Rice growers' co-operatives spray small, wet paddies where tractors cannot go and walking crews are slow and exposed to the chemicals. They need an unmanned, petrol-driven crop-spraying helicopter, flown by a pilot who stands at the field's edge and keeps it in sight. Two people bring it in a van, prepare it on a farm track, fill it, and refill it many times a day through the season. It works low over the crop in heat, mud, chemical mist and constant vibration. If the engine stops in the air, the pilot must keep control of the rotors down to the ground. Ground staff must be able to stop the engine from outside the aircraft, and to check oils and drain the tanks without dismantling the machine. The co-operatives keep their present 73 MHz PCM transmitters and 12 V field chargers.

| Need | Target or limit |
|---|---|
| Production | 100 a year |
| Payload | 28 kg, as 24 L of liquid fertiliser |
| Dry mass | 62 kg at most |
| Largest circle swept by the blades | 3.5 m across at most |
| Size in the van, large blades off | 3.4 m long, 1.7 m wide, 1.4 m high at most |
| Flight on one fuelling, starting fully loaded | at least 15 min |
| Spray output | at least 1.5 L/min in all, at 3 bar |
| Hottest day at full load | 35 °C |
| Hard landing at full load | 2 g, no permanent bend |
| Engine failure | every rotor keeps turning and stays controllable |
| Electrical system | 12 V |
| Radio | 73 MHz PCM |
| Cost to build | 30,000 US dollars at most |

## Design

**What the hover asks for**

Hovering with full tanks on a 35 °C day sizes nearly everything. My weights add up to about 71.6 kg dry with the wiring, over the 62 kg allowed, so I size for the true figure. With 28 kg of payload and 2.8 kg of fuel, take-off mass is about 102.4 kg, or 1,005 N.

A 3.1 m rotor sweeps 7.55 m². In air of 1.15 kg/m³ the downwash is √(1,005 / (2 × 1.15 × 7.55)) = 7.6 m/s, so the ideal power is 7.6 kW. At an assumed rotor efficiency of 0.65 that is 11.8 kW. The tail rotor adds 1.5 kW and the gears about 4%, making 13.8 kW. A bought water-cooled two-stroke twin gives 15.4 kW, or about 14.5 kW in that thin air. That leaves 0.7 kW on paper, but with a guessed efficiency, so the lift isn't shown until a full-load hover test.

A 2.6 m rotor would need about 16 kW and fails. One at the 3.5 m limit saves 1.3 kW, but at the same tip speed it raises the gearbox's full-power torque by 13%, lengthens the boom and uses up all the room on the track. I stay at 3.1 m.

Two coaxial rotors would save the tail's power. They would also need a second head, a second pair of blades and nested masts, on a machine that is already heavy. I take one main rotor and a tail rotor. The tail hub sits 1,925 mm behind the mast, which leaves 85 mm between the two tip circles.

**Keeping the load under the mast**

The payload is over a quarter of the take-off mass and disappears in flight. One tank centred 250 mm behind the mast would move the balance by 28 × 250 / 102 = 69 mm. Two side tanks, centred 15 mm behind the mast, move it by 4 mm. Each holds about 12.5 L and feeds its own diaphragm pump and an arm with three 0.3 L/min nozzles. The arms end 739 mm from the centre line, so they need no folding joint in the van.

**From 6,480 to 900 rpm**

A 20:48 spur pair and an 18:54 bevel pair give 7.2:1. At 900 rpm full power is 163 N m at the mast. The 25 mm mast of 42CrMo4 has two keyseats that leave a 17 mm core; taken alone, that core sees 16 × 163,000 / (π × 17³) = 169 MPa in torsion. A centrifugal clutch, good for 45 N m against the crankshaft's 22.7, lets the engine idle with the rotors still.

The sprag freewheel sits in the spur wheel and is rated at 85 N m for a mean 54 N m; the engine's torque peaks have still to be measured. Both rotors branch off after it, so they stay geared together when the engine stops. The battery keeps the servos alive.

Engine and gearbox float as one unit on rubber. Torque and lift put about 600 N on each gear-case bush, which is rated at 1.2 kN.

The tail needs 163 / 1.925 = 85 N of thrust. A belt along the boom would stretch and need retensioning, and a jumped tooth costs yaw control, so I use a shaft. A 14 × 2 mm aluminium tube, 1.69 m long and held only at its ends, would whirl near 720 rpm, but it must run at 2,700. Three rubber-mounted bearings cut the longest span to 432 mm and lift the whirling speed to about 11,000 rpm, if the supports are taken as rigid. A 36:18 bevel pair then drives the tail rotor at 5,400 rpm.

**Holding and steering the blades**

Each blade weighs about 2.27 kg with its centre of mass near 0.85 m, so it pulls 2.27 × 0.85 × 8,883 = 17 kN; with its grip, 18 kN. The roller thrust bearing is rated at 48 kN static. The M12 blade bolt sees 76 MPa in double shear. One M8 class 12.9 screw per side holds the grip on the spindle, with a pull of half its proof load; I must still work out its preload and fatigue.

The spindle teeters 4° each way on a 12 mm steel pin. The pin carries lift and torque, and rubber dampers only centre the spindle. Gyros alone could steady the rotor, but a failed sensor would leave the pilot an undamped machine, so I add a stabiliser bar that damps it mechanically.

Three 5 N m servos move the swashplate. At 18° of pitch I estimate 6.2 N m of twist per blade, acting through an effective lever of 80 mm. That gives 2 × 6.2 / 0.080 / 3 × 0.032 = 1.7 N m per servo, against 3 N m continuous. A fast 2 N m servo works the tail pitch and a 1 N m servo the throttle; their loads are still to be measured.

**Blades at this price**

Moulded composite blades would be lighter, but each needs mould time and hand lay-up. The cost limit and 100 aircraft a year point to routed spruce. A plain wooden section balances near 42% of its chord, which invites flutter. A drawn brass nose weight of about 1.07 kg, bonded on a tongue and covered with epoxy, brings the blade to an estimated 24.6%. Its inner end is mitred to lead the pull gradually into the wood.

**Making a hundred a year**

- The gear case, mast tower and clutch housing are investment cast in A356, because die-casting tools would not pay back. They need even walls, inside radii and stock on the bored faces.
- Most head parts are milled or turned from 7075, and highly loaded shafts are turned from 42CrMo4. The spur gears are case-hardened 16MnCr5; the bevel gears are bought.
- The frame is two 3 mm side plates, 170 mm apart, joined by folded sheet, all laser cut.
- Tanks are rotationally moulded HDPE with 3 mm walls.
- The pod is two vacuum-formed ASA halves with draft from the centre seam. Injection moulds of that size would add too much to each aircraft.

**Legs**

Each leg bow is a 50 × 8 mm bar of 7075 acting as a leaf spring. At 2 g a rear leg carries 541 N on a 256 mm lever. Across the two bolt holes, 36.8 mm of width remains, so the stress is 138,500 / 392 = 353 MPa, against a yield of about 500. That is for a level touchdown on all four legs; an uneven one, and fatigue at the holes, remain to be calculated.

**Wires, hoses, assembly and service**

The load while spraying is 11.6 A and the generator gives 15 A. Looms are tied to the frame and nothing electric crosses a turning joint. Fuel, coolant and spray hoses each fit a barb or spigot sized for their bore. The radiator lies on the nose in the downwash and has no fan.

The power unit is built on the bench and lowered on to the deck, then the side plates close round it. Tail, swashplate and head follow, then engine services, spray gear, pod and blades. A blade comes off with one bolt and a pod half with five screws and its spray tank's cap. Every sump has a sight glass and a drain. The left spray tank hides the spur gears' glass from straight abeam, so it is read at about 15° past the tank's front corner, through its own 40 mm window in the pod. Below 12° the tank would cover part of the glass, and above 19° the side plate would. A drain under the fuel tank would drip on the boom and the wiring below, so a hand pump in the kit empties that tank through its filler, all but about 0.03 L. The stop switch is behind a window in the pod's left side.

**Check against the brief**

- Production: processes chosen for 100 a year; not shown until the hours per aircraft are added up.
- Payload: the tanks hold 2 × 12.5 = 25 L for the 24 L, met; lifting it at 35 °C leaves only about 0.7 kW by calculation, to be tested together with cooling.
- Dry mass: missed, about 72 kg against 62. Metal and wood are the price of simple tooling. Will the co-operatives accept that, or pay for tooling for lighter parts? I must first work out whether such parts can save 71.6 − 62 = 9.6 kg.
- Swept circle: met, 3.1 m against 3.5 m.
- Van size: met, about 3.00 × 1.48 m, and 1.26 m high with the stabiliser bar fully tipped, against 3.4 × 1.7 × 1.4 m.
- Flight time: to be tested. The 3.8 L tank should give about 24 min at 0.5 kg/kWh.
- Spray: 1.8 L/min at the nozzles' rating, to be tested at 3 bar.
- 2 g landing: the bow holds a level one by calculation; the whole gear needs a drop test.
- Engine failure: the drive allows it; the descent is to be tested.
- Stopping the engine from outside: missed while the rotors turn, since the switch lies under the blades; only safe at idle, once the rotors have stopped. The controller feeds the ignition through a transistor, so it is to cut it on the transmitter's command, with no added part. I must check that the co-operatives' sets have a channel free for it, and tests must show that interference can't cut it in flight.
- Oil checks and tank drains without dismantling: met. The spur gears' oil level is read through the pod's window with the tank on, the spray tanks have drains, and the fuel tank is pumped out through its filler.
- 12 V: met. Charging with the pod closed: missed, since the field charger can be clipped on only with the pod opened. A socket to fit that charger must go in beside the switches, with their panel and the pod's window widened to make room. I must first learn which plug the chargers carry, and work out the run of a heavier earth wire to the panel, which has the fused supply but only a thin earth.
- Radio: the receiver and aerial are for 73 MHz PCM; range to be tested.
- Cost: not costed; parts and labour must be priced against the 30,000 dollars. Spruce blades, the formed pod, bought bevel gears and a bought engine serve it.
- Mud, chemical mist and vibration: plugs and most bearings are sealed and the power unit rides on rubber, but a season's wear needs an endurance test.
- Two people: with the large blades off, each would lift (71.6 − 2 × 2.27) / 2 = 34 kg into the van, so a ramp and clip-on wheels, not in the model yet, must be added.

Other weak spots remain. The wood at the nose weight's inner end is the blade's most stressed place, at an estimated 60% of its strength, so the first blades need a whirl test. A thrown blade can kill, and wood tires, so that joint must also be strengthened until fatigue tests show a safe margin; the balance then has to be worked out again. I have worked out balance, but no flutter speed; that sum must come before the first whirl test. The hoop guards the tail rotor below and behind, not above, and must be extended over the top. The thin fairing and straps need their edges brushed by hand.

The model that follows has neither the stronger blade joint nor the charging socket. I will not release it before both are made, the blade joint and the transmitter's stop are proved, the other changes, sums and tests named above are done and passed, and the co-operatives have accepted the mass or lighter parts have brought it down to 62 kg.

design.py (build123d, millimetres) builds the pieces and their assembly, and ends with product, the parts list, where each made piece names the folder of its shop programs. Part 1 of 6:

FILE: design.py
"""Unmanned crop-spraying helicopter: petrol engine, two-bladed rotor with stabiliser bar, shaft-driven tail rotor."""

import math
from bisect import bisect
from collections import defaultdict, namedtuple
from functools import cache
from itertools import accumulate

from build123d import *


# ---------------------------------------------------------------- main sizes
ROTOR_R = 1550
TAIL_R = 290
HUB_Z = 1020
BOOM_Z = 610
TAIL_X = -1925
TAIL_Y = -120
AZIMUTH = -56
HOVER_PITCH = 8  # both rotors
TRACK = 640
LEG_X = (-240, 280)
FRAME = 85  # centre line to the inside of a side plate
PLATE = 3
SKIN = FRAME + PLATE
DECK_Z = 400  # underside

AL6061, AL7075, AL5052, A356 = "aluminium 6061-T6", "aluminium 7075-T6", "aluminium 5052-H32", "aluminium A356"
CRMO, CASE_STEEL, C45, STAINLESS = "alloy steel 42CrMo4", "case-hardening steel 16MnCr5", "steel C45", "stainless steel 304"
WHITE, BLACK, BRIGHT, STEEL, RUBBER = "white paint", "black anodised aluminium", "anodised aluminium", "steel", "black rubber"

X, Y, Z = Vector(1, 0, 0), Vector(0, 1, 0), Vector(0, 0, 1)
SIDES = (-1, 1)
FOOT = (Align.CENTER, Align.CENTER, Align.MIN)
PITCH = {2.5: 0.45, 3: 0.5, 4: 0.7, 5: 0.8, 6: 1, 8: 1.25, 10: 1.5, 12: 1.75}
CLEARANCE = {3: 3.4, 4: 4.5, 5: 5.5, 6: 6.6, 8: 9, 10: 11, 12: 12.5}
LEAD_IN, PRESS, END_FLOAT = 0.5, 0.01, 0.3  # PRESS: what a seat is smaller than its bearing; END_FLOAT: the room behind a floating bearing

# ---------------------------------------------------------------- catalogue of pieces
PIECES, MAKERS, HOLES = {}, {}, {}
Bore = namedtuple("Bore", "kind at way d depth through lead", defaults=[True, 0])


def thread(d, start, end, male=False, pitch=None):
    return {"male": male, "d": d, "pitch": pitch or PITCH[d], "from": list(start), "to": list(end)}


def listed(name, entry, holes, threads):
    threads = [*threads, *(thread(h.d, h.at, h.at + h.way * h.depth) for h in holes if h.kind == "tap")]
    PIECES[name], HOLES[name] = {**entry, **({"threads": threads} if threads else {})}, list(holes)
    return lambda maker: MAKERS.setdefault(name, cache(maker))


def made(name, material, finish, holes=(), threads=(), **words):
    return listed(name, {"folder": name.lower().replace(" ", "_"), "material": material, "finish": finish, **words}, holes, threads)


def bought(name, sold_as, material, finish, grams, holes=(), threads=(), **words):
    return listed(name, {"bought": sold_as, "material": material, "finish": finish, "grams": grams, **words}, holes, threads)


def stocked(name, entry, maker, *sizes):
    """One size out of a family of standard parts."""
    if name not in PIECES:
        PIECES[name], MAKERS[name] = entry, cache(lambda: maker(*sizes))
    return name


# ---------------------------------------------------------------- holes
def drilled(at, way, d, depth, through=True):
    return Bore("drill", Vector(at), Vector(way), d, depth, through)


def passing(at, way, screw, depth):
    return drilled(at, way, CLEARANCE[screw], depth)


def tapped(at, way, screw, depth, through=False):
    return Bore("tap", Vector(at), Vector(way), screw, depth, through)


def reamed(at, way, d, depth, through=True):
    return Bore("ream", Vector(at), Vector(way), d, depth, through)


def seat(at, way, d, depth, through=False, lead=LEAD_IN):
    """A bored seat with a lead-in and a square shoulder."""
    return Bore("bore", Vector(at), Vector(way), d, depth, through, lead)


def pilot(hole):
    """Diameter and depth of the drill that goes ahead of a tap or reamer."""
    if hole.kind == "tap":
        return round((hole.d - PITCH[hole.d]) * 20 + 0.01) / 20, hole.depth + (0 if hole.through else 2 * PITCH[hole.d])
    return round(hole.d - 0.2, 1) if hole.d < 13 else round(hole.d) - 0.25, hole.depth + (0 if hole.through else 1)


def drill(holes):
    """Cuts holes in the piece being built; threads are plain, at the major diameter."""
    tools = []
    for h in holes:
        behind = h.d / 2 * (h.kind != "bore")
        tools.append(Solid.make_cylinder(h.d / 2, h.depth + behind * 0.6, Plane(h.at - h.way * behind * 0.6, z_dir=h.way)))
        if h.kind in ("tap", "ream") and not h.through:
            tools.append(Solid.make_cylinder(pilot(h)[0] / 2, pilot(h)[1], Plane(h.at, z_dir=h.way)))
        if h.lead:
            tools.append(Solid.make_cone(h.d / 2 + h.lead, h.d / 2, h.lead, Plane(h.at, z_dir=h.way)))
    add(tools, mode=Mode.SUBTRACT)


# ---------------------------------------------------------------- sketches and simple features
def polar(r, angle, z=0):
    return Vector(r * math.cos(math.radians(angle)), r * math.sin(math.radians(angle)), z)


def circle_of(r, count, start=0, z=0):
    return [polar(r, start + 360 * k / count, z) for k in range(count)]


def broken(profile):
    """A lathe profile (r, z), with a third value as the chamfer of that corner."""
    points = []
    for before, corner, after in zip([profile[-1], *profile], profile, [*profile[1:], profile[0]]):
        here = Vector(corner[:2])
        ends = [here + (Vector(p[:2]) - here).normalized() * corner[2] for p in (before, after)] if len(corner) > 2 else [here]
        points += [(round(p.X, 4), round(p.Y, 4)) for p in ends]
    return points


def half_section(profile):
    return Plane.XZ * Face(Wire.make_polygon(broken(profile)))


def tight(d):
    """The radius of the seat for a bearing of diameter d."""
    return (d - PRESS) / 2


def ring(bore, outside, length, edge=0.3):
    return [(bore / 2, 0, edge), (outside / 2, 0, edge), (outside / 2, length, edge), (bore / 2, length, edge)]


def joined(arcs, closed=True):
    """Arcs (start, middle, end) and sharp corners (point,), linked by straight lines."""
    edges = []
    for this, after in zip(arcs, [*arcs[1:], arcs[0] if closed else None]):
        edges += [Edge.make_three_point_arc(*this)] if len(this) == 3 else []
        edges += [Edge.make_line(this[-1], after[0])] if after and (after[0] - this[-1]).length > 1e-6 else []
    return Wire(edges)


def upward(wire):
    face = Face(wire)
    return face if face.normal_at().Z > 0 else -face


def corner_arc(before, here, after, radius):
    a, b = (before - here).normalized(), (after - here).normalized()
    half = math.radians(a.get_angle(b)) / 2
    return here + a * (radius / math.tan(half)), here + (a + b).normalized() * (radius / math.sin(half) - radius), here + b * (radius / math.tan(half))


def rounded(corners):
    """An outline through corners (x, y), with a third value as the radius of that corner."""
    p = [Vector(c[:2]) for c in corners]
    return upward(joined([corner_arc(p[k - 1], p[k], p[(k + 1) % len(p)], c[2]) if len(c) > 2 and c[2] else (p[k],) for k, c in enumerate(corners)]))


def slab(x0, x1, y0, y1, r=0):
    return rounded([(x0, y0, r), (x1, y0, r), (x1, y1, r), (x0, y1, r)])


def disc(x, y, d):
    return Face(Wire.make_circle(d / 2, Plane((x, y, 0))))


def wrapped(circles):
    """The outline of a band laid anticlockwise round circles (x, y, r); a negative r is a hollow."""
    normals = []
    for (x, y, r), (u, v, s) in zip(circles, [*circles[1:], circles[0]]):
        normals.append(math.degrees(math.atan2(v - y, u - x) - math.acos((r - s) / math.hypot(u - x, v - y))))
    arcs = []
    for k, (x, y, r) in enumerate(circles):
        turn = (normals[k] - normals[k - 1]) % 360 - 360 * (r < 0)
        arcs.append(tuple(Vector(x, y) + polar(r, normals[k - 1] + turn * f) for f in (0, 0.5, 1)))
    return upward(joined(arcs))


def mirrored(corners):
    """A whole outline from its half at x > 0."""
    return [*corners, *((-c[0], *c[1:]) for c in reversed(corners))]


def fold_section(path, thickness, radius):
    """The edge view, in XZ, of a sheet folded along path, the corners of its middle line; a third value is a corner's own inside radius."""
    p = [Vector(c[:2]) for c in path]
    ways = [(b - a).normalized() for a, b in zip(p, p[1:])]
    faces = []
    for side in SIDES:
        line = []
        for k, here in enumerate(p):
            a, b = ways[max(k - 1, 0)], ways[min(k, len(ways) - 1)]
            spot = here + Z.cross(a + b) * (side * thickness / 2 / (1 + a.dot(b)))
            inside = path[k][2] if len(path[k]) > 2 else radius
            line.append((spot.X, spot.Y, 0 if k in (0, len(p) - 1) else inside + thickness * (a.cross(b).Z * side < 0)))
        faces.append(line[::side])
    return Plane.XZ * rounded(faces[0] + faces[1])


def bent_line(corners, radius):
    p = [Vector(c) for c in corners]
    return joined([(p[0],), *(corner_arc(*p[k - 1:k + 2], radius) for k in range(1, len(p) - 1)), (p[-1],)], closed=False)


def tube_section(line, d, wall):
    plane = Plane(line.position_at(0), z_dir=line.tangent_at(0))
    return Face(Wire.make_circle(d / 2, plane), [Wire.make_circle(d / 2 - wall, plane)] if wall else [])


def prism(face, start, end, plane=Plane.XY, mode=Mode.ADD):
    """Extrudes an outline drawn on plane from one level to another."""
    extrude(plane.offset(start) * face, end - start, dir=plane.z_dir, mode=mode)


def peg(at, way, d, length, mode=Mode.ADD):
    add(Solid.make_cylinder(d / 2, length, Plane(at, z_dir=way)), mode=mode)


def hexagon(across):
    return rounded([tuple(p)[:2] for p in circle_of(across / math.sqrt(3), 6)])


def key_outline(width, start, end):
    return wrapped([(0, start + width / 2, width / 2), (0, end - width / 2, width / 2)])


Key = namedtuple("Key", "wide high in_shaft in_hub")
KEY_5, KEY_6, KEY_8, KEY_8_LOW = Key(5, 5, 3, 2.3), Key(6, 6, 3.5, 2.8), Key(8, 7, 4, 3.3), Key(8, 5, 3.1, 2)  # DIN 6885 sheet 1; the low one sheet 3


def keyseat(d, size, start, end, side=1):
    """A seat on the +x or -x side of a shaft that lies along z."""
    prism(key_outline(size.wide, start, end), side * (d / 2 - size.in_shaft), side * d, Plane.YZ, Mode.SUBTRACT)


def keyway(d, size, start, end, side=1):
    prism(slab(0, side * (d / 2 + size.in_hub), -size.wide / 2, size.wide / 2), start, end, mode=Mode.SUBTRACT)


CORD, CORD_ROOM, CORD_GROOVE = 1.5, 1.2, 1.85  # a small O-ring, squeezed by 20 %


def cord_groove(bore, radius, start):
    """An O-ring's groove in a spigot of that radius."""
    return [(radius, start), (bore / 2 - CORD_ROOM, start), (bore / 2 - CORD_ROOM, start + CORD_GROOVE), (radius, start + CORD_GROOVE)]


def place(at, z=Z, x=None):
    """A location with its z axis along z and its x axis as near to x as can be."""
    z = Vector(z).normalized()
    x = Vector(x) if x is not None else X if abs(z.X) < 0.9 else Y
    return Location(Plane(Vector(at), (x - z * x.dot(z)).normalized(), z))


def point(where, *p):
    return (where * Pos(*p)).position


def way_of(where, v):
    return point(where, Vector(v)) - where.position


# ---------------------------------------------------------------- standard parts
CAP_HEAD = {3: (5.5, 2.5), 4: (7, 3), 5: (8.5, 4), 6: (10, 5), 8: (13, 6), 12: (18, 10)}  # head, key
BUTTON_HEAD = {3: (5.7, 2), 4: (7.6, 2.5), 5: (9.5, 3), 6: (10.5, 4), 8: (14, 5)}
LOCK_NUT = {3: (5.5, 2.4, 4), 4: (7, 3.2, 5), 5: (8, 4.7, 6.2), 6: (10, 5.2, 7), 8: (13, 6.8, 9.2), 12: (18, 10.8, 14.4)}  # flats, hexagon, height
CLINCH = {4: (5.4, 7.9, 2), 5: (6.4, 8.7, 2)}  # shank, body, height
WASHER = {3: (3.2, 9, 0.8), 5: (5.3, 15, 1.2), 6: (6.4, 12, 1.6), 8: (8.4, 16, 1.6), 12: (13, 24, 2.5)}
BEARINGS = {"688": (8, 16, 5), "6900": (10, 22, 6), "6901": (12, 24, 6), "6001": (12, 28, 8), "6802": (15, 24, 5), "6002": (15, 32, 9),
            "6903": (17, 30, 7), "6904": (20, 37, 9), "6004": (20, 42, 12), "6205": (25, 52, 15), "6811": (55, 72, 9)}
CIRCLIPS = {12: (11.5, 15.5, 1), 15: (14.3, 19, 1), 18: (17, 22, 1.2), 55: (53.2, 60.2, 0.8)}  # groove, outside, thickness


def make_screw(button, d, length):
    head, key = (BUTTON_HEAD if button else CAP_HEAD)[d]
    high, tip = 0.55 * d if button else d, min(0.12 * d, 0.6)
    crown = [(head / 2, 0.15 * high), (0.45 * head, 0.4 * high), (0.2 * head + 0.3, high)] if button else [(head / 2, high, 0.1 * d)]
    with BuildPart() as part:
        revolve(half_section([(0, -length), (d / 2, -length, tip), (d / 2, 0), (head / 2, 0), *crown, (0, high)]), Axis.Z)
        prism(hexagon(key), 0.45 * high, high, mode=Mode.SUBTRACT)
    return part.part


def make_lock_nut(d):
    flats, low, high = LOCK_NUT[d]
    with BuildPart() as part:
        prism(hexagon(flats), 0, low)
        revolve(half_section([(0, low), (0.47 * flats, low), (0.4 * flats, high), (0, high)]), Axis.Z)
        peg((0, 0, 0), Z, d, high, Mode.SUBTRACT)
    return part.part


def make_revolved(profile):
    with BuildPart() as part:
        revolve(half_section(profile), Axis.Z)
    return part.part


def make_key(size, length):
    with BuildPart() as part:
        prism(slab(-size.wide / 2, size.wide / 2, 0, length), 0, size.high, Plane.YZ)
    return part.part


def make_circlip(shaft):
    groove, outside, thick = CIRCLIPS[shaft]
    with BuildPart() as part:
        revolve(half_section([(groove / 2, 0), (outside / 2, 0), (outside / 2, thick), (groove / 2, thick)]), Axis.Z)
        prism(slab(0, outside, -1, 1), 0, thick, mode=Mode.SUBTRACT)
    return part.part


def make_e_clip(groove, outside, thick):
    with BuildPart() as part:
        Cylinder(outside / 2, thick, align=FOOT)
        Cylinder(groove / 2, thick, align=FOOT, mode=Mode.SUBTRACT)
        prism(slab(0, outside, -0.42 * groove, 0.42 * groove), 0, thick, mode=Mode.SUBTRACT)
    return part.part


def make_o_ring(bore, cord):
    with BuildPart() as part:
        Torus((bore + cord) / 2, cord / 2)
    return part.part


def plain(bore, outside, length, start=0):
    return [(bore / 2, start), (outside / 2, start), (outside / 2, start + length), (bore / 2, start + length)]


LOCKED = "with locking patch"  # DIN 267-27 adhesive, which also seals the thread: the whole aircraft shakes


def screw(d, length, button=False, strong=False):
    """Stainless, or of class 12.9 where it holds a rotor together."""
    name = f"{'Button screw' if button else 'Rotor screw' if strong else 'Screw'} M{d}x{length}"
    entry = {"bought": f"{'ISO7380' if button else 'ISO4762'} M{d}x{length} {'12.9 zinc flake' if strong else 'A2-70'} {LOCKED}", "finish": "zinc steel" if strong else "stainless steel"}
    return stocked(name, entry, make_screw, button, d, length)


def fitted_bolt(d, grip):
    """Its ground shank runs through the whole grip and ends inside the washer, so no thread bears or lies in a shear plane."""
    shank, length = grip + 0.5, math.ceil(grip + WASHER[d][2] + LOCK_NUT[d][2] + 2 * PITCH[d])
    entry = steel_part(f"close-tolerance socket bolt, shank {d} h6 x {shank}, {length} long, class 12.9 zinc flake", annulus(0, d, length + 2 * d), finish="zinc steel",
                       threads=[thread(d, (0, 0, -shank), (0, 0, -length), True)])
    return stocked(f"Fitted bolt M{d}x{length}", entry, make_screw, False, d, length), length


def lock_nut(d):
    return stocked(f"Lock nut M{d}", {"bought": f"ISO10511 M{d}", "finish": "stainless steel"}, make_lock_nut, d)


def clinch_nut(d):
    shank, outside, high = CLINCH[d]
    profile = [(d / 2, -0.75), (shank / 2, -0.75), (shank / 2, 0), (outside / 2, 0), (outside / 2, high), (d / 2, high)]
    return stocked(f"Clinch nut M{d}", {"bought": f"CLINCH M{d}"}, make_revolved, profile)


def washer(d):
    entry = {"bought": f"ISO7089 M{d}"} if d > 5 else {"bought": f"large washer DIN 9021 M{d}", "material": "stainless steel", "grams": round(annulus(*WASHER[d]) * 0.0079, 1)}
    return stocked(f"Washer M{d}", {**entry, "finish": "stainless steel"}, make_revolved, plain(*WASHER[d]))


def dowel(d, length):
    return stocked(f"Pin {d}x{length}", {"bought": f"ISO2338 {d}x{length}"}, make_revolved, [(0, 0), (d / 2, 0, d / 10), (d / 2, length, d / 10), (0, length)])


def stud(d, length):
    return stocked(f"Stud M{d}x{length}", {"bought": f"ROD M{d}x{length}"}, make_revolved, [(0, -length), (d / 2, -length, 0.12 * d), (d / 2, 0), (0, 0)])


DOG_D, DOG_LONG = 2.5, 1


def set_screw(d, length):
    profile = [(0, -length), (DOG_D / 2, -length), (DOG_D / 2, DOG_LONG - length), (d / 2, DOG_LONG - length, 0.12 * d), (d / 2, 0), (d / 4, 0), (d / 4, -d / 2), (0, -d / 2)]
    entry = steel_part(f"dog-point set screw DIN 915 M{d}x{length} {LOCKED}", annulus(0, d, length), threads=[thread(d, (0, 0, 0), (0, 0, DOG_LONG - length), True)])
    return stocked(f"Set screw M{d}x{length}", entry, make_revolved, profile)


def steel_part(sold_as, volume, **words):
    return {"bought": sold_as, "material": "steel", "finish": STEEL, "grams": round(volume * 0.0078, 1), **words}


def annulus(bore, outside, length):
    return math.pi / 4 * (outside ** 2 - bore ** 2) * length


def key(size, length):
    return stocked(f"Key {size.wide}x{length}", steel_part(f"parallel key DIN 6885 B {size.wide}x{size.high}x{length}", size.wide * size.high * length), make_key, size, length)


def shim(bore, outside, thick):
    return stocked(f"Shim {bore}x{outside}x{thick}", steel_part(f"hardened shim washer {bore}x{outside}x{thick}", annulus(bore, outside, thick)), make_revolved, plain(bore + 0.1, outside, thick))


def circlip(shaft):
    return stocked(f"Circlip {shaft}", steel_part(f"{'circlip DIN 471' if shaft < 30 else 'spiral retaining ring'} {shaft}x{CIRCLIPS[shaft][2]}", annulus(*CIRCLIPS[shaft]), flexible=True), make_circlip, shaft)


def lip_seal(bore, outside, width=7, grade="NBR"):
    profile = [(bore / 2, 1), (bore / 2 + 2, 0), (outside / 2, 0, 0.5), (outside / 2, width, 0.5), (bore / 2 + 2, width), (bore / 2, 2.5)]
    entry = {"bought": f"shaft seal {bore}x{outside}x{width} {grade}", "material": f"rubber {grade}", "finish": RUBBER, "grams": outside * width // 21}
    return stocked(f"Seal {bore}x{outside}", entry, make_revolved, profile)


def o_ring(bore, cord):
    return stocked(f"O-ring {bore}x{cord}", {"bought": f"ORING {bore}x{cord}", "material": "rubber NBR"}, make_o_ring, bore, cord)


def cord_ring(bore):
    """The O-ring of a spigot in that bore."""
    return o_ring(bore - 2 * CORD + 0.5, CORD)


def bearing(number):
    """The inner and the outer ring of a sealed (2RS) ball bearing; the k5 of a shaft that it is pressed on is drawn at the nominal size"""
    bore, outside, width = BEARINGS[number]
    split = bore + 0.32 * (outside - bore)
    entry = {"bought": f"BEARING {number}"} if bore < 30 else steel_part(f"stainless ball bearing {number} 2RS", annulus(bore, outside, width) * 0.35, material="stainless steel 420")
    outer = [(split / 2 + 0.1, 0), (outside / 2, 0, 0.3), (outside / 2, width, 0.3), (split / 2 + 0.1, width)]
    inner = [(bore / 2, 0, 0.3), (split / 2, 0), (split / 2, width), (bore / 2, width, 0.3)]
    return stocked(f"Bearing {number} inner", entry, make_revolved, inner), stocked(f"Bearing {number} outer", dict(entry), make_revolved, outer)


def thrust_bearing(kind, number, bore, outside, width):
    """The shaft washer, which lies at the top, and the housing washer with the balls or rollers."""
    entry = steel_part(f"thrust {kind} bearing {number} {bore}x{outside}x{width}, greased", annulus(bore, outside, width) * 0.35)
    return (stocked(f"Thrust bearing {number} shaft washer", entry, make_revolved, plain(bore, outside - 0.4, width / 3, 2 * width / 3)),
            stocked(f"Thrust bearing {number} housing washer", dict(entry), make_revolved, plain(bore + 0.4, outside, 2 * width / 3)))


def rubber_mount(d, high, m):
    deep = 1.25 * m + 1
    profile = [(0, deep), (m / 2, deep), (m / 2, 0), (d / 2, 0), (d / 2, 2), (d / 2 - 1.5, high / 2), (d / 2, high - 2), (d / 2, high), (m / 2, high), (m / 2, high - deep), (0, high - deep)]
    entry = {"bought": f"anti-vibration mount {d}x{high} M{m}, steel end plates", "finish": RUBBER, "grams": round(d * d * high / 500),
             "threads": [thread(m, (0, 0, 0), (0, 0, deep)), thread(m, (0, 0, high), (0, 0, high - deep))]}
    return stocked(f"Mount {d}x{high}", entry, make_revolved, profile)


# ================================================================ gearbox: all of it
# Sizes are measured from the point where the mast's axis meets the lay shaft's.
SPUR_MODULE, SPUR_PINION_TEETH, SPUR_WHEEL_TEETH, BACKLASH = 2.5, 20, 48, 0.15
BEVEL_MODULE, BEVEL_PINION_TEETH, CROWN_TEETH, BEVEL_FACE = 2.5, 18, 54, 21
DROP = SPUR_MODULE * (SPUR_PINION_TEETH + SPUR_WHEEL_TEETH) / 2  # lay shaft to crankshaft
CASE_BORE, CASE_WALL, CASE_FLOOR, CASE_TOP = 148, 6, -36, 44
CASE_FACE, CASE_PLATE, CASE_REAR = 94, 12, -86
GASKET, CAST_RADIUS = 0.5, 2
CARTRIDGE_D, CARTRIDGE_FLANGE = 62, 5
TOWER_SCREWS = [(sx * 60, sy * 60) for sx in SIDES for sy in SIDES]
# The whole power unit floats on rubber: the case in four bushes, the engine on four mounts.
CASE_FEET, FOOT_GAP, FOOT_D, CASE_BUSH_D, CASE_BUSH_LONG = (-60, 60), 2, 38, 30, 17
FOOT_Y = FRAME - FOOT_GAP
COVER_SCREWS = [(s * y, z) for y, z in ((50, 56), (75, -4), (30, -115)) for s in SIDES]
COVER_DOWELS = [(0, 73), (0, -DROP - 38)]
CARTRIDGE_SCREWS = circle_of(36, 4, 45)
REAR_CAP_SCREWS = circle_of(21.5, 4, 45)
CASE_OUTLINE = [(75, 0, 8), (50, 56, 8), (0, 73, 8), (-50, 56, 8), (-75, 0, 8), (-30, -115, 8), (0, -DROP - 38, 8), (30, -115, 8)]
SUMP_DRAIN_AT = Vector(58, 0, CASE_FLOOR - 12)  # the cartridge's lip seal and O-ring part two sumps: 0.4 L of oil under the bevels, 0.1 L under the spur gears
SUMP_GLASS_AT = Vector(CASE_REAR, 37, -13)  # at the oil's level; it is read from behind, under the boom
CASE_HOLES = [
    tapped(SUMP_DRAIN_AT, Z, 8, CASE_FLOOR - SUMP_DRAIN_AT.Z, True),
    seat((0, 0, CASE_TOP), -Z, CASE_BORE + 2, 9),
    seat((CASE_FACE, 0, 0), -X, CARTRIDGE_D, 30, True),
    seat((CASE_FACE, 0, -DROP), -X, 30, 7 + END_FLOAT),
    drilled((CASE_FACE - 7 - END_FLOAT, 0, -DROP), -X, 24, 0.7, False),
    tapped(SUMP_GLASS_AT, X, 10, 26, True),
    seat((CASE_REAR, 0, 0), X, 32, 16, True),
    *(tapped((x, y, CASE_TOP), -Z, 6, 15) for x, y in TOWER_SCREWS),
    *(seat((x, s * FOOT_Y, 0), -Y * s, CASE_BUSH_D - 0.04, CASE_BUSH_LONG) for x in CASE_FEET for s in SIDES),
    *(drilled((x, s * (FOOT_Y - CASE_BUSH_LONG), 0), -Y * s, 24, FOOT_GAP, False) for x in CASE_FEET for s in SIDES),
    *(tapped((CASE_FACE, y, z), -X, 6, CASE_PLATE, True) for y, z in COVER_SCREWS),
    *(reamed((CASE_FACE, y, z), -X, 5, 7, False) for y, z in COVER_DOWELS),
    *(tapped((CASE_FACE, p.X, p.Y), -X, 5, 10) for p in CARTRIDGE_SCREWS),
    *(tapped((CASE_REAR, p.X, p.Y), X, 4, 8) for p in REAR_CAP_SCREWS),
]


def case_casting(stock=0):
    """The gear case before boring, with stock on its faces."""
    with BuildPart() as part:
        peg((0, 0, CASE_FLOOR - CASE_WALL), Z, CASE_BORE + 2 * CASE_WALL, CASE_TOP + stock - CASE_FLOOR + CASE_WALL)
        prism(wrapped(CASE_OUTLINE), CASE_FACE - CASE_PLATE, CASE_FACE + stock, Plane.YZ)
        peg((60, 0, 0), X, CARTRIDGE_D + 20, 24)
        peg((CASE_REAR - stock, 0, 0), X, 54, 20 + stock)
        prism(slab(SUMP_DRAIN_AT.X - 9, CASE_FACE - 6, -9, 9, 4), SUMP_DRAIN_AT.Z, CASE_FLOOR)
        for x, y in TOWER_SCREWS:
            peg((x, y, 0), Z, 20, CASE_TOP + stock)
            peg((x, y * 0.9, 0), Y * y, FOOT_D, FOOT_Y + stock - abs(y) * 0.9)
        prism(slab(CASE_REAR - stock, -50, 18, SUMP_GLASS_AT.Y + 10), SUMP_GLASS_AT.Z - 10, 0)
        prism(disc(0, 0, CASE_BORE), CASE_FLOOR, CASE_TOP + stock, mode=Mode.SUBTRACT)
        fillet(part.edges(Select.LAST).filter_by_position(Axis.Z, CASE_FLOOR, CASE_FLOOR), CAST_RADIUS)
        fillet(part.edges().filter_by(GeomType.CIRCLE).filter_by_position(Axis.Z, CASE_FLOOR - CASE_WALL, CASE_FLOOR - CASE_WALL), 0.8)
    return part.part


@made("Gear case", A356, "cast aluminium", CASE_HOLES)
def make_gear_case():
    with BuildPart() as part:
        add(case_casting())
        drill(CASE_HOLES)
    return part.part


@bought("Case bush", "rubber-metal bush 30x17 with steel shell and M8 core, 700 N/mm radial, 1.2 kN", "rubber NR", RUBBER, 42, threads=[thread(8, (0, 0, FOOT_GAP), (0, 0, -CASE_BUSH_LONG))])
def make_case_bush():
    r, low = CASE_BUSH_D / 2, -CASE_BUSH_LONG
    return make_revolved([(4, low), (8, low), (8, low + 1), (r - 1.5, low + 1), (r - 1.5, low), (r, low, 0.5), (r, 0), (r - 1.5, 0), (r - 1.5, -1), (8, -1), (8, FOOT_GAP), (4, FOOT_GAP)])


TOWER_FLANGE, TOWER_TOP, TOWER_D, TOWER_CORE, TOWER_SPIGOT = 8, 205, 62, 46, 8  # the wall is no thicker than the flange that feeds it
LOWER_BEARING, UPPER_BEARING = CASE_TOP + TOWER_FLANGE, 178
BREATHER_AT = (-52, 0)
TOWER_HOLES = [
    seat((0, 0, CASE_TOP), Z, 52 - PRESS, TOWER_FLANGE + 15),
    seat((0, 0, TOWER_TOP), -Z, 52 - PRESS, TOWER_TOP - UPPER_BEARING),
    *(passing((x, y, LOWER_BEARING), -Z, 6, TOWER_FLANGE) for x, y in TOWER_SCREWS),
    tapped((*BREATHER_AT, LOWER_BEARING), -Z, 8, TOWER_FLANGE, True),
]
SPIGOT_D, O_RING_GROOVE = CASE_BORE + 1.9, (CASE_TOP - 5.5, 2.6, 1.55)  # groove: start, width, depth


def tower_casting(stock=0):
    with BuildPart() as part:
        prism(wrapped([(78, 0, 2), (60, 60, 10), (0, 78, 2), (-60, 60, 10), (-78, 0, 2), (-60, -60, 10), (0, -78, 2), (60, -60, 10)]), CASE_TOP - stock, LOWER_BEARING)
        peg((0, 0, CASE_TOP - stock), Z, CASE_BORE + 2 * CASE_WALL, TOWER_FLANGE + stock)
        revolve(half_section([(0, LOWER_BEARING), (TOWER_D / 2 + 4, LOWER_BEARING), (TOWER_D / 2, LOWER_BEARING + 4), (TOWER_D / 2, TOWER_TOP + stock), (0, TOWER_TOP + stock)]), Axis.Z)
        revolve(half_section(plain(CASE_BORE - 7, SPIGOT_D + 2 * stock, TOWER_SPIGOT, CASE_TOP - TOWER_SPIGOT)), Axis.Z)
        for angle in (45, 135):
            prism(rounded(mirrored([(74, LOWER_BEARING - 1), (74, LOWER_BEARING + 4), (TOWER_D / 2 - 2, 140)])), -2.5, 2.5, Plane.XZ.rotated((0, 0, angle)))
        peg((0, 0, 0), Z, TOWER_CORE, TOWER_TOP + stock, Mode.SUBTRACT)
    return part.part


@made("Mast tower", A356, "cast aluminium", TOWER_HOLES)
def make_mast_tower():
    start, width, depth = O_RING_GROOVE
    with BuildPart() as part:
        add(tower_casting())
        revolve(half_section(plain(SPIGOT_D - 2 * depth, SPIGOT_D + 2, width, start)), Axis.Z, mode=Mode.SUBTRACT)
        drill(TOWER_HOLES)
    return part.part


# The clutch housing lies with its z along the lay shaft and its y up.
COVER_FACE, COVER_ROOF, COVER_BACK, COVER_BOSS, BELL_FACE = CASE_FACE + GASKET, 138, 144, 161, 220
BELL_BORE, BELL_WALL, ENGINE_SPIGOT = 118, 5, 120
ENGINE_SCREWS = circle_of(72, 4, 45)
PICKUP_AT = (0, 59)
CHAMBER = [(0, 0, 66), (0, -DROP, 31)]
DRAIN_AT, FILLER_AT, GLASS_AT = (0, -DROP - 46, 118), (0, 81, 118), (50, -DROP, 125)  # the glass is read past the left tank's front corner
COVER_HOLES = [
    seat((0, -DROP, COVER_ROOF), Z, 42 - PRESS, 12),
    seat((0, -DROP, COVER_BOSS), -Z, 35, 8),
    drilled((0, -DROP, COVER_BOSS), -Z, 32, 12),
    seat((0, -DROP, BELL_FACE), -Z, ENGINE_SPIGOT, 4),
    *(passing((y, z, COVER_FACE), Z, 6, COVER_BACK - COVER_FACE) for y, z in COVER_SCREWS),
    *(reamed((y, z, COVER_FACE), Z, 5.03, 7, False) for y, z in COVER_DOWELS),
    *(tapped((p.X, p.Y - DROP, BELL_FACE), -Z, 8, 17) for p in ENGINE_SCREWS),
    tapped((*PICKUP_AT, COVER_BACK), -Z, 8, COVER_BACK - COVER_ROOF, True),
    tapped(DRAIN_AT, Y, 8, 15.5, True), tapped(FILLER_AT, -Y, 8, 15.5, True), tapped(GLASS_AT, -X, 10, 18.5, True),
]


def cover_outline():
    with BuildSketch() as sketch:
        add(wrapped([(x, y, r + 6) for x, y, r in CHAMBER]))
        add([disc(y, z, 16) for y, z in COVER_SCREWS + COVER_DOWELS])
    return sketch.sketch.face()


def cover_casting(stock=0):
    with BuildPart() as part:
        prism(cover_outline(), COVER_FACE - stock, COVER_BACK)
        for _, y, z in (DRAIN_AT, FILLER_AT):
            prism(slab(-8, 8, y, y - math.copysign(12, y)), z - 8, COVER_BACK)
        prism(slab(GLASS_AT[0] - 18, GLASS_AT[0], -DROP - 9, -DROP + 9), GLASS_AT[2] - 9, COVER_BACK)
        peg((0, -DROP, COVER_ROOF), Z, BELL_BORE + 2 * BELL_WALL, BELL_FACE + stock - COVER_ROOF)
        for p in ENGINE_SCREWS:
            prism(wrapped([(p.X, p.Y - DROP, 8), (p.X * 0.85, p.Y * 0.85 - DROP, 7)]), COVER_ROOF, BELL_FACE + stock)
        prism(wrapped(CHAMBER), COVER_FACE - stock, COVER_ROOF, mode=Mode.SUBTRACT)
        fillet(part.edges(Select.LAST).filter_by_position(Axis.Z, COVER_ROOF, COVER_ROOF), CAST_RADIUS)
        prism(disc(0, -DROP, BELL_BORE), COVER_BACK, BELL_FACE + stock, mode=Mode.SUBTRACT)
        fillet(part.edges(Select.LAST).filter_by_position(Axis.Z, COVER_BACK, COVER_BACK), CAST_RADIUS)
        peg((0, -DROP, COVER_BACK), Z, 52, COVER_BOSS - COVER_BACK)
        fillet(part.edges(Select.LAST).filter_by_position(Axis.Z, COVER_BACK, COVER_BACK), CAST_RADIUS)
        peg((0, -DROP, COVER_ROOF), Z, 30, COVER_BOSS - COVER_ROOF, Mode.SUBTRACT)
    return part.part


@made("Clutch housing", A356, "cast aluminium", COVER_HOLES)
def make_clutch_housing():
    with BuildPart() as part:
        add(cover_casting())
        drill(COVER_HOLES)
    return part.part


GASKET_PAPER = "#4a6b52 card"  # oil-proof gasket paper


@made("Housing gasket", "card", GASKET_PAPER)
def make_housing_gasket():
    with BuildPart() as part:
        prism(cover_outline(), 0, GASKET)
        for window in (wrapped(CHAMBER), *(disc(y, z, 6.6) for y, z in COVER_SCREWS), *(disc(y, z, 5.4) for y, z in COVER_DOWELS)):
            prism(window, 0, GASKET, mode=Mode.SUBTRACT)
    return part.part


def flank(module, teeth, radius, backlash):
    """Half the angle of a 20 degree involute tooth at a radius."""
    pitch, base = module * teeth / 2, module * teeth / 2 * math.cos(math.radians(20))
    involute = lambda r: math.tan(a := math.acos(min(base / r, 1))) - a
    return (math.pi * module / 2 - backlash) / (2 * pitch) + involute(pitch) - involute(radius)


def tooth_gap(module, teeth, backlash=BACKLASH):
    """One side of the gap between two teeth, from root to beyond the tip, as (radius, angle)."""
    pitch = module * teeth / 2
    low = max(pitch * math.cos(math.radians(20)), pitch - module)
    radii = [low, (low + pitch + 1.2 * module) / 2, pitch + 1.2 * module]
    side = [(r, math.pi / teeth - flank(module, teeth, r, backlash)) for r in radii]
    return [(pitch - 1.25 * module, side[0][1] * 0.8), *side]


def gap_outline(right, left):
    return joined([(right[0],), tuple(right[1:]), tuple(left[:0:-1]), (left[0],)])


def spur_gaps(teeth, start, end, module=SPUR_MODULE, backlash=BACKLASH):
    side = tooth_gap(module, teeth, backlash)
    gap = Face(gap_outline(*([polar(r, s * math.degrees(a), start) for r, a in side] for s in SIDES)))
    add([Solid.extrude(gap, Z * (end - start)).rotate(Axis.Z, 360 * (k + 0.5) / teeth) for k in range(teeth)], mode=Mode.SUBTRACT)


def bevel_gear(module, teeth, mate, face, bore, front, rim, hub, back):
    """A stock bevel gear about z with its apex at the origin and a gap on +x; teeth drawn straight."""
    cone, r, h = math.atan2(teeth, mate), module * teeth / 2, module * mate / 2
    toe = 1 - face / math.hypot(r, h)
    heel = lambda out, f=1: ((r + out * math.cos(cone)) * f, (h - out * math.sin(cone)) * f)
    low = -1.25 * module - 1
    profile = [(bore / 2, front, 0.5), (heel(low, toe)[0] - 1, front), heel(low, toe), heel(module, toe), heel(module), heel(low), (heel(low)[0], rim), (hub / 2, rim), (hub / 2, back, 0.5), (bore / 2, back, 0.5)]
    virtual, axis = r / math.cos(cone), Vector(r, 0, h)
    spots = [[polar(heel(p - virtual)[0], s * math.degrees(a) / math.cos(cone), heel(p - virtual)[1]) for p, a in tooth_gap(module, teeth / math.cos(cone))] for s in SIDES]
    ends = [gap_outline(*([p * (f * axis.dot(axis) / p.dot(axis)) for p in side] for side in spots)) for f in (toe - 0.03, 1.03)]
    with BuildPart() as part:
        revolve(half_section([c for k, c in enumerate(profile) if c[:2] != profile[k - 1][:2]]), Axis.Z)
        add([Solid.make_loft(ends, ruled=True).rotate(Axis.Z, 360 * k / teeth) for k in range(teeth)], mode=Mode.SUBTRACT)
    return part.part


CROWN_FRONT, CROWN_BACK, PINION_FRONT, PINION_BACK = 24, LOWER_BEARING - 2, 46, 76
SPLINE_MODULE, SPLINE_TEETH, SPLINE_PLAY, SPLINE_BORE, SPLINE_SPAN = 0.7, 24, 0.06, 15.6, (PINION_FRONT - 10, PINION_BACK - 15)
SPLINE_TIP, SPLINE_LAND = round(SPLINE_MODULE * (SPLINE_TEETH + 2) / 2, 2), SPLINE_SPAN[1] + 9  # the hob runs out between spline and land


@bought("Crown wheel", "bevel gear module 2.5, 54 teeth, ratio 3, carburised, bore 25 with two keyways", CASE_STEEL, STEEL, 1100)
def make_crown_wheel():
    with BuildPart() as part:
        add(Rot(0, 0, -AZIMUTH) * bevel_gear(BEVEL_MODULE, CROWN_TEETH, BEVEL_PINION_TEETH, BEVEL_FACE, 25, CROWN_FRONT, 32, 46, CROWN_BACK))
        for side in SIDES:
            keyway(25, KEY_8, 0, CROWN_BACK, side)
    return part.part


@bought("Bevel pinion", "bevel pinion module 2.5, 18 teeth, ratio 3, carburised, splined bore, module 0.7, 24 teeth", CASE_STEEL, STEEL, 200)
def make_bevel_pinion():
    """The spline leaves a rim of 1.2 tooth depths under the toe; the plain bore behind it centres the gear."""
    sides = [[polar(r, s * math.degrees(flank(SPLINE_MODULE, SPLINE_TEETH, r, 0)), PINION_FRONT) for r in (SPLINE_BORE / 2 - 0.04, SPLINE_TIP - 0.7, SPLINE_TIP + 0.05)] for s in SIDES]
    groove = Solid.extrude(Face(joined([tuple(sides[0]), tuple(sides[1][::-1])])), Z * (SPLINE_SPAN[1] - PINION_FRONT))
    with BuildPart() as part:
        add(Rot(0, 0, 180 / BEVEL_PINION_TEETH) * bevel_gear(BEVEL_MODULE, BEVEL_PINION_TEETH, CROWN_TEETH, BEVEL_FACE, SPLINE_BORE, PINION_FRONT, 71, 32, PINION_BACK))
        drill([seat((0, 0, PINION_BACK), -Z, 2 * SPLINE_TIP + 0.02, PINION_BACK - SPLINE_SPAN[1] + 0.5)])
        add([groove.rotate(Axis.Z, 360 * k / SPLINE_TEETH) for k in range(SPLINE_TEETH)], mode=Mode.SUBTRACT)
    return part.part


# The end screw clamps crown wheel, shim, both inner rings and the spacer against the mast's collar; the shim is chosen for the bevels' backlash.
MAST_D, MAST_LOWER, MAST_SLIDE, MAST_END, MAST_FOOT = 25, 24.98, 24.95, HUB_Z - BOOM_Z - 17, CROWN_FRONT + 0.5
MAST_BOLT = MAST_END - 17
MAST_KEY, MAST_KEYSEAT = (MAST_FOOT, MAST_FOOT + 25), (CROWN_FRONT - 5, CROWN_BACK + 4)  # two square-ended keys, in seats that are open at the foot
MAST = [(0, MAST_FOOT), (MAST_LOWER / 2, MAST_FOOT, 0.8), (MAST_LOWER / 2, UPPER_BEARING - 1), (MAST_D / 2, UPPER_BEARING - 1), (MAST_D / 2, UPPER_BEARING + 15), (14.8, UPPER_BEARING + 15, 0.3),
        (14.8, UPPER_BEARING + 19, 0.3), (MAST_SLIDE / 2, UPPER_BEARING + 19), (MAST_SLIDE / 2, MAST_END, 1), (0, MAST_END)]
MAST_HOLES = [tapped((0, 0, MAST_FOOT), Z, 8, 19), reamed((0, -MAST_D / 2, MAST_BOLT), Y, 8.03, MAST_D)]
MAST_SPACER = ring(25.2, 29.6, UPPER_BEARING - LOWER_BEARING - 15)


@made("Mast", CRMO, "blackened steel", MAST_HOLES)
def make_mast():
    with BuildPart() as part:
        revolve(half_section(MAST), Axis.Z)
        for side in SIDES:
            keyseat(MAST_D, KEY_8, *MAST_KEYSEAT, side)
        drill(MAST_HOLES)
    return part.part


@made("Mast spacer", AL7075, "aluminium")
def make_mast_spacer():
    return make_revolved(MAST_SPACER)


def circlip_groove(shaft, start):
    groove, _, thick = CIRCLIPS[round(shaft)]
    width = {1.2: 1.3, 1: 1.3, 0.8: 0.9}[thick]
    return [(shaft / 2, start), (groove / 2, start), (groove / 2, start + width), (shaft / 2, start + width)]


LAY_BEARING, FREEWHEEL_AT, LAY_END, LAY_TAIL, REAR_BEARING = PINION_BACK + 2, 109, 123.5, -120, CASE_REAR + 4
FREEWHEEL_KEY, LAY_CIRCLIPS = (FREEWHEEL_AT + 0.5, FREEWHEEL_AT + 14.5), (REAR_BEARING + 9, PINION_FRONT - 1.3)
FREEWHEEL_KEYSEAT = (FREEWHEEL_AT - 4, LAY_END + 5)  # open at the shaft's end, for a square-ended key
COUPLING_LONG, COUPLING_GRIP = 40, 16
# The shaft bends most beside the pinion: there the spline rises on a cone, its teeth alone carry the circlip, and the hob's neck is rounded
SPLINE_CONE, LAY_NECK_D, LAY_NECK_RADIUS = [(7.5, SPLINE_SPAN[0]), (SPLINE_TIP, SPLINE_SPAN[0] + 6)], 15, 1.5
LAY_NECK = (SPLINE_SPAN[1] - LAY_NECK_RADIUS, SPLINE_LAND)
LAY_SHAFT = [(0, LAY_TAIL), (7.5, LAY_TAIL, 1), *circlip_groove(15, LAY_CIRCLIPS[0]), *SPLINE_CONE, *circlip_groove(2 * SPLINE_TIP, LAY_CIRCLIPS[1]), (SPLINE_TIP, PINION_BACK),
             (14.8, PINION_BACK, 0.3), (14.8, LAY_BEARING, 0.3), (12.5, LAY_BEARING), (12.5, LAY_END, 0.5), (0, LAY_END)]
LAY_HOLES = [tapped((0, 0, LAY_END), -Z, 8, 19), reamed((7.5, 0, LAY_TAIL + COUPLING_GRIP / 2), -X, 5.03, 15)]


@made("Lay shaft", CRMO, "blackened steel", LAY_HOLES)
def make_lay_shaft():
    with BuildPart() as part:
        revolve(half_section(LAY_SHAFT), Axis.Z)
        revolve(Plane.XZ * slab(LAY_NECK_D / 2, LAY_NECK_D, *LAY_NECK, LAY_NECK_RADIUS), Axis.Z, mode=Mode.SUBTRACT)
        spur_gaps(SPLINE_TEETH, *SPLINE_SPAN, SPLINE_MODULE, SPLINE_PLAY)
        keyseat(25, KEY_8_LOW, *FREEWHEEL_KEYSEAT)
        drill(LAY_HOLES)
    return part.part


MESH_SHIM, CARTRIDGE_CORD, CARTRIDGE_SEAL = 0.5, LAY_BEARING + 7, LAY_BEARING + 17  # the shim is chosen for the bevels' tooth contact
CARTRIDGE_FOOT = CASE_FACE + MESH_SHIM
CARTRIDGE_TOP = CARTRIDGE_FOOT + CARTRIDGE_FLANGE
CARTRIDGE = [(tight(52), LAY_BEARING - 1, 0.5), (CARTRIDGE_D / 2 - 0.02, LAY_BEARING - 1, 0.5), *cord_groove(CARTRIDGE_D, CARTRIDGE_D / 2 - 0.02, CARTRIDGE_CORD), (CARTRIDGE_D / 2 - 0.02, CARTRIDGE_FOOT),
             (42, CARTRIDGE_FOOT, 0.3), (42, CARTRIDGE_TOP, 0.5), (26, CARTRIDGE_TOP), (26, CARTRIDGE_SEAL + 7.5, 0.5), (21, CARTRIDGE_SEAL + 7.5, 0.5), (21, LAY_BEARING + 15), (tight(52), LAY_BEARING + 15)]
CARTRIDGE_HOLES = [passing(p + Z * CARTRIDGE_TOP, -Z, 5, CARTRIDGE_FLANGE) for p in CARTRIDGE_SCREWS]


@made("Cartridge shim", STAINLESS, "stainless steel")
def make_cartridge_shim():
    with BuildPart() as part:
        revolve(half_section(plain(CARTRIDGE_D + 0.6, 84, MESH_SHIM)), Axis.Z)
        drill([passing(p, Z, 5, MESH_SHIM) for p in CARTRIDGE_SCREWS])
    return part.part


@made("Pinion cartridge", AL6061, BRIGHT, CARTRIDGE_HOLES)
def make_pinion_cartridge():
    with BuildPart() as part:
        revolve(half_section(CARTRIDGE), Axis.Z)
        drill(CARTRIDGE_HOLES)
    return part.part


REAR_CAP_LIP = 3
REAR_CAP_END = CASE_REAR - GASKET - REAR_BEARING + END_FLOAT
REAR_CAP = [(11, REAR_CAP_END, 0.3), (15.97, REAR_CAP_END, 0.5), (15.97, 0), (27, 0, 0.3), (27, 5, 0.5), (17, 5), (17, 10, 0.5), (13, 10, 0.5), (13, REAR_CAP_LIP), (11, REAR_CAP_LIP)]
REAR_CAP_HOLES = [passing(p + Z * 5, -Z, 4, 5) for p in REAR_CAP_SCREWS]


@made("Rear cap", AL6061, BRIGHT, REAR_CAP_HOLES)
def make_rear_cap():
    with BuildPart() as part:
        revolve(half_section(REAR_CAP), Axis.Z)
        drill(REAR_CAP_HOLES)
    return part.part


@made("Cap gasket", "card", GASKET_PAPER)
def make_cap_gasket():
    with BuildPart() as part:
        revolve(half_section(plain(32.4, 54, GASKET)), Axis.Z)
        drill([passing(p, Z, 4, GASKET) for p in REAR_CAP_SCREWS])
    return part.part


WHEEL_FROM, WHEEL_TO, FREEWHEEL_SEAT = 106, 126, 51.97  # the seat is N6, as the freewheel's maker asks
WHEEL_TIP = SPUR_MODULE * (SPUR_WHEEL_TEETH + 2) / 2
SPUR_WHEEL = [(23, WHEEL_FROM, 0.3), (WHEEL_TIP, WHEEL_FROM, 0.5), (WHEEL_TIP, WHEEL_TO, 0.5), (FREEWHEEL_SEAT / 2, WHEEL_TO, 0.5), (FREEWHEEL_SEAT / 2, FREEWHEEL_AT), (23, FREEWHEEL_AT)]
WHEEL_HOLES = [drilled(p, -Z, 16, WHEEL_TO - WHEEL_FROM) for p in circle_of(41.5, 10, z=WHEEL_TO)]


@made("Spur wheel", CASE_STEEL, STEEL, WHEEL_HOLES)
def make_spur_wheel():
    with BuildPart() as part:
        revolve(half_section(SPUR_WHEEL), Axis.Z)
        spur_gaps(SPUR_WHEEL_TEETH, WHEEL_FROM, WHEEL_TO)
        drill(WHEEL_HOLES)
    return part.part


@bought("Freewheel", "sprag freewheel CSK25P 25x52x15, 85 N m", "steel", STEEL, 140)
def make_freewheel():
    with BuildPart() as part:
        revolve(half_section([(12.5, 0), (17, 0), (17, 0.5), (22, 0.5), (22, 0), (26, 0, 0.5), (26, 15, 0.5), (22, 15), (22, 14.5), (17, 14.5), (17, 15), (12.5, 15)]), Axis.Z)
        keyway(25, KEY_8_LOW, 0, 15)
    return part.part


DRUM_AT, DRUM_HUB, DRUM_BORE, DRUM_END = COVER_BOSS + 1.5, 14.5, 100, 214
DRUM_HUB_D, DRUM_WEB = 36, 6
DRUM_BACK = DRUM_AT + DRUM_HUB - DRUM_WEB
PINION_FROM, PINION_TO, PINION_TIP = WHEEL_FROM - 1, WHEEL_TO + 1, SPUR_MODULE * (SPUR_PINION_TEETH + 2) / 2
# The drum is drawn onto a 1 in 10 taper, which alone holds 80 N m; the key backs it.
TAPER_FROM, TAPER_END, TAPER_D = DRUM_AT - 1, DRUM_AT + DRUM_HUB - 0.3, 19
DRUM_KEY, DRUM_KEYSEAT = (DRUM_AT, DRUM_AT + 14), (DRUM_AT - 3, TAPER_END + 4)


def taper(z):
    return round(9.95 - (z - TAPER_FROM) / 20, 3), z

PINION_SHAFT = [(0, CASE_FACE - 7), (8.5, CASE_FACE - 7, 0.5), (8.5, CASE_FACE), (10.5, CASE_FACE, 0.3), (10.5, PINION_FROM), (PINION_TIP, PINION_FROM, 0.5), (PINION_TIP, PINION_TO, 0.5), (13, PINION_TO),
                (13, COVER_ROOF, 0.3), (10, COVER_ROOF), (10, TAPER_FROM), taper(TAPER_FROM), (*taper(TAPER_END), 0.5), (0, TAPER_END)]
PINION_SHAFT_HOLES = [tapped((0, 0, TAPER_END), -Z, 6, 15)]


@made("Pinion shaft", CASE_STEEL, STEEL, PINION_SHAFT_HOLES)
def make_pinion_shaft():
    with BuildPart() as part:
        revolve(half_section(PINION_SHAFT), Axis.Z)
        spur_gaps(SPUR_PINION_TEETH, PINION_FROM, PINION_TO)
        keyseat(TAPER_D, KEY_6, *DRUM_KEYSEAT)
        drill(PINION_SHAFT_HOLES)
    return part.part


DRUM = [(*taper(DRUM_AT), 0.3), (DRUM_HUB_D / 2, DRUM_AT, 0.5), (DRUM_HUB_D / 2, DRUM_BACK), (DRUM_BORE / 2 + 4, DRUM_BACK, 1), (DRUM_BORE / 2 + 4, DRUM_END, 0.5), (DRUM_BORE / 2, DRUM_END, 1),
        (DRUM_BORE / 2, DRUM_AT + DRUM_HUB), (taper(TAPER_END - 0.7)[0], DRUM_AT + DRUM_HUB, 0.3), taper(TAPER_END - 0.7)]
DRUM_HOLES = [drilled(p, Z, 22, DRUM_WEB) for p in circle_of(33, 7, 180, DRUM_BACK)]


@made("Clutch drum", C45, "blackened steel", DRUM_HOLES)
def make_clutch_drum():
    with BuildPart() as part:
        revolve(half_section(DRUM), Axis.Z)
        keyway(TAPER_D, KEY_6, DRUM_AT, DRUM_END)
        drill(DRUM_HOLES)
    return part.part


END_WASHER_THICK, DRUM_WASHER_THICK = 5, 3.5
END_WASHER, SMALL_END_WASHER = ring(8.4, 31, END_WASHER_THICK), ring(6.4, 22, DRUM_WASHER_THICK)
SEAL_TRACK = 30
WHEEL_SPACER = ring(25.1, SEAL_TRACK, FREEWHEEL_AT - LAY_BEARING - 15)


@made("End washer", CRMO, "blackened steel")
def make_end_washer():
    return make_revolved(END_WASHER)


@made("Drum washer", CRMO, "blackened steel")
def make_drum_washer():
    return make_revolved(SMALL_END_WASHER)


@made("Wheel spacer", C45, "blackened steel")
def make_wheel_spacer():
    return make_revolved(WHEEL_SPACER)


def plug_body(length, crown):
    with BuildPart() as part:
        peg((0, 0, -length), Z, 8, length)
        prism(hexagon(13), 0, 5)
        revolve(half_section([(0, 5), (5.5, 5), (5.5, 5 + crown, 0.5), (0, 5 + crown)]), Axis.Z)
    return part.part


@bought("Breather", "gearbox filler and breather plug M8 with sealing ring", "brass", "brass", 12, threads=[thread(8, (0, 0, 0), (0, 0, -8), True)])
def make_breather():
    return plug_body(8, 9)


@bought("Drain plug", "magnetic drain plug M8 with sealing ring", "steel", "zinc steel", 11, threads=[thread(8, (0, 0, 0), (0, 0, -12), True)])
def make_drain_plug():
    return plug_body(12, 1)


GLASS_THREAD = 7


@bought("Sight glass", "oil level sight glass M10 with sealing ring", "aluminium", "brass", 5, threads=[thread(10, (0, 0, 0), (0, 0, -GLASS_THREAD), True)])
def make_sight_glass():
    with BuildPart() as part:
        peg((0, 0, -GLASS_THREAD), Z, 10, GLASS_THREAD)
        prism(hexagon(14), 0, 5)
        drill([drilled((0, 0, -GLASS_THREAD), Z, 7, GLASS_THREAD + 1, False), drilled((0, 0, 5), -Z, 9, 1, False)])
    return part.part


PICKUP_REACH, PICKUP_BACK = COVER_BACK - WHEEL_TO - 1, 17


@bought("Speed pickup", "Hall gear-tooth sensor M8, 5 V, with sealing ring and lead", "stainless steel", "stainless steel", 25, threads=[thread(8, (0, 0, 0), (0, 0, -PICKUP_REACH), True)])
def make_speed_pickup():
    return plug_body(PICKUP_REACH, PICKUP_BACK - 5)


# ================================================================ engine set, bought
# The engine is measured from the centre of its flange, x forward.
CRANK_Z = BOOM_Z - DROP
ENGINE_FEET = [(x, s * 65) for x in (22, 130) for s in SIDES]
MOUNT_HIGH, ENGINE_FOOT = 30, 10
FEET_Z = DECK_Z + PLATE + MOUNT_HIGH - CRANK_Z
CYLINDERS, BLOCK_HALF = (58, 138), 42
INTAKE_AT, EXHAUST_AT, PORT_Y = (42, 108), (98, 100), 74
PORT_SCREW, INSULATOR, EXHAUST_GASKET = 26, 6, 1.5
INTAKE_Y, EXHAUST_Y, SILENCER_LUG = INSULATOR - PORT_Y, PORT_Y - EXHAUST_GASKET, (206, 18)
WATER_OUT, WATER_IN, SPIGOT_HOSE = Vector(200, 22, 186), Vector(231, -22, 46), 12
STUD_LONG = 12
ENGINE_STUDS = {"starter": (Vector(166, -104, 46), -Y), "earth": (Vector(166, -104, -22), -Y), "battery earth": (Vector(230, 36, 20), X)}  # the faces under their terminals
ENGINE_SOCKET, GENERATOR_SOCKET = Vector(202, -82, -22), Vector(202, -82, 6)
ENGINE_HOLES = [
    *(passing((0, p.X, p.Y), X, 8, 10) for p in ENGINE_SCREWS),
    *(passing((x, y, FEET_Z), Z, 8, ENGINE_FOOT) for x, y in ENGINE_FEET),
    *(tapped((x + s * PORT_SCREW, y, z), -Y * math.copysign(1, y), 6, 15) for (x, z), y in ((INTAKE_AT, INTAKE_Y), (EXHAUST_AT, EXHAUST_Y)) for s in SIDES),
    drilled((INTAKE_AT[0], INTAKE_Y, INTAKE_AT[1]), Y, 28, 25, False), drilled((EXHAUST_AT[0], EXHAUST_Y, EXHAUST_AT[1]), -Y, 30, 25, False),
    tapped((SILENCER_LUG[0], PORT_Y, SILENCER_LUG[1]), -Y, 8, 16),
]
ENGINE = "petrol motor: water-cooled two-stroke twin engine 246 cm3, 15.4 kW at 6500 rpm, 24.5 N m at 5800 rpm, with starter, generator, ignition and water pump"
CRANK_NOSE, CLUTCH_WIDE, CLUTCH_RECESS = 28, 24, 2.5
CRANK_KEY, CRANK_KEYSEAT = (-CRANK_NOSE, -CRANK_NOSE + 18), (-CRANK_NOSE - 3, -CRANK_NOSE + 20.5)


def port_flange(x, z):
    return wrapped([(x + PORT_SCREW, z, 8), (x, z, 21), (x - PORT_SCREW, z, 8), (x, z, 21)])


def stud_threads(studs):
    return [thread(6, at, at + way * STUD_LONG, True) for at, way in studs]


@bought("Engine", ENGINE, "aluminium", "cast aluminium", 13000, ENGINE_HOLES, stud_threads(ENGINE_STUDS.values()))
def make_engine():
    with BuildPart() as part:
        revolve(Rot(0, 90, 0) * half_section([(10.05, -3), (ENGINE_SPIGOT / 2 - 0.03, -3, 0.5), (ENGINE_SPIGOT / 2 - 0.03, 0), (64, 0), (64, 10), (54, 12), (54, 178), (66, 180), (66, 222, 8), (0, 226), (0, 60), (10.05, 60)]), Axis.X)
        for p in ENGINE_SCREWS:
            prism(wrapped([(p.X, p.Y, 8), (p.X * 0.75, p.Y * 0.75, 12)]), 0, 10, Plane.YZ)
        for x in {x for x, _ in ENGINE_FEET}:
            prism(rounded(mirrored([(76, FEET_Z), (76, FEET_Z + ENGINE_FOOT), (36, FEET_Z + ENGINE_FOOT, 6), (30, -40)])), x - 10, x + 10, Plane.YZ)
        prism(slab(CYLINDERS[0] - 40, CYLINDERS[1] + 40, -BLOCK_HALF + 6, BLOCK_HALF - 6, 14), 30, 130)
        for x in CYLINDERS:
            revolve(Pos(x, 0, 0) * half_section([(0, 70), (BLOCK_HALF, 70, 3), (BLOCK_HALF, 165), (0, 165)]), Axis((x, 0, 0), Z))
            revolve(Pos(x, 0, 0) * half_section([(0, 190), (16, 190), (16, 200), (9, 202), (9, 238, 3), (0, 238)]), Axis((x, 0, 0), Z))
        prism(wrapped([(CYLINDERS[0], 0, BLOCK_HALF + 3), (CYLINDERS[1], 0, BLOCK_HALF + 3)]), 163, 194)
        for spot in (p + Vector(x, 0, 194) for x in CYLINDERS for p in circle_of(34, 4, 45)):
            prism(Pos(spot.X, spot.Y) * hexagon(10), 194, 200)
        prism(port_flange(*INTAKE_AT), 30, -INTAKE_Y, Plane.XZ)
        prism(port_flange(*EXHAUST_AT), -EXHAUST_Y, -30, Plane.XZ)
        peg((SILENCER_LUG[0], PORT_Y, SILENCER_LUG[1]), -Y, 18, 30)
        peg((146, -50, 46), X, 54, 62)
        for terminal, way in ENGINE_STUDS.values():
            peg(terminal, -way, 14, 62)
            peg(terminal, way, 6, STUD_LONG)
        prism(slab(186, 218, -36, 20, 3), 40, -ENGINE_SOCKET.Y - 6, Plane.XZ)
        for socket in (ENGINE_SOCKET, GENERATOR_SOCKET):
            prism(Pos(socket.X, socket.Z) * slab(-11, 11, -11, 11, 3), 40, -socket.Y, Plane.XZ)
        peg((220, WATER_IN.Y, 0), X, 52, 21)
        peg(WATER_IN, -Z, SPIGOT_HOSE, 30)
        peg(WATER_OUT, -X, SPIGOT_HOSE, 40)
        drill(ENGINE_HOLES)
    return part.part


@bought("Crankshaft", ENGINE, "steel", STEEL, 200, [tapped((0, 0, -CRANK_NOSE), Z, 6, 14)])
def make_crankshaft():
    with BuildPart() as part:
        revolve(half_section([(0, -CRANK_NOSE), (8.5, -CRANK_NOSE, 0.5), (8.5, -7), (10, -7), (10, 59.9), (0, 59.9)]), Axis.Z)
        keyseat(17, KEY_5, *CRANK_KEYSEAT)
        drill(HOLES["Crankshaft"])
    return part.part
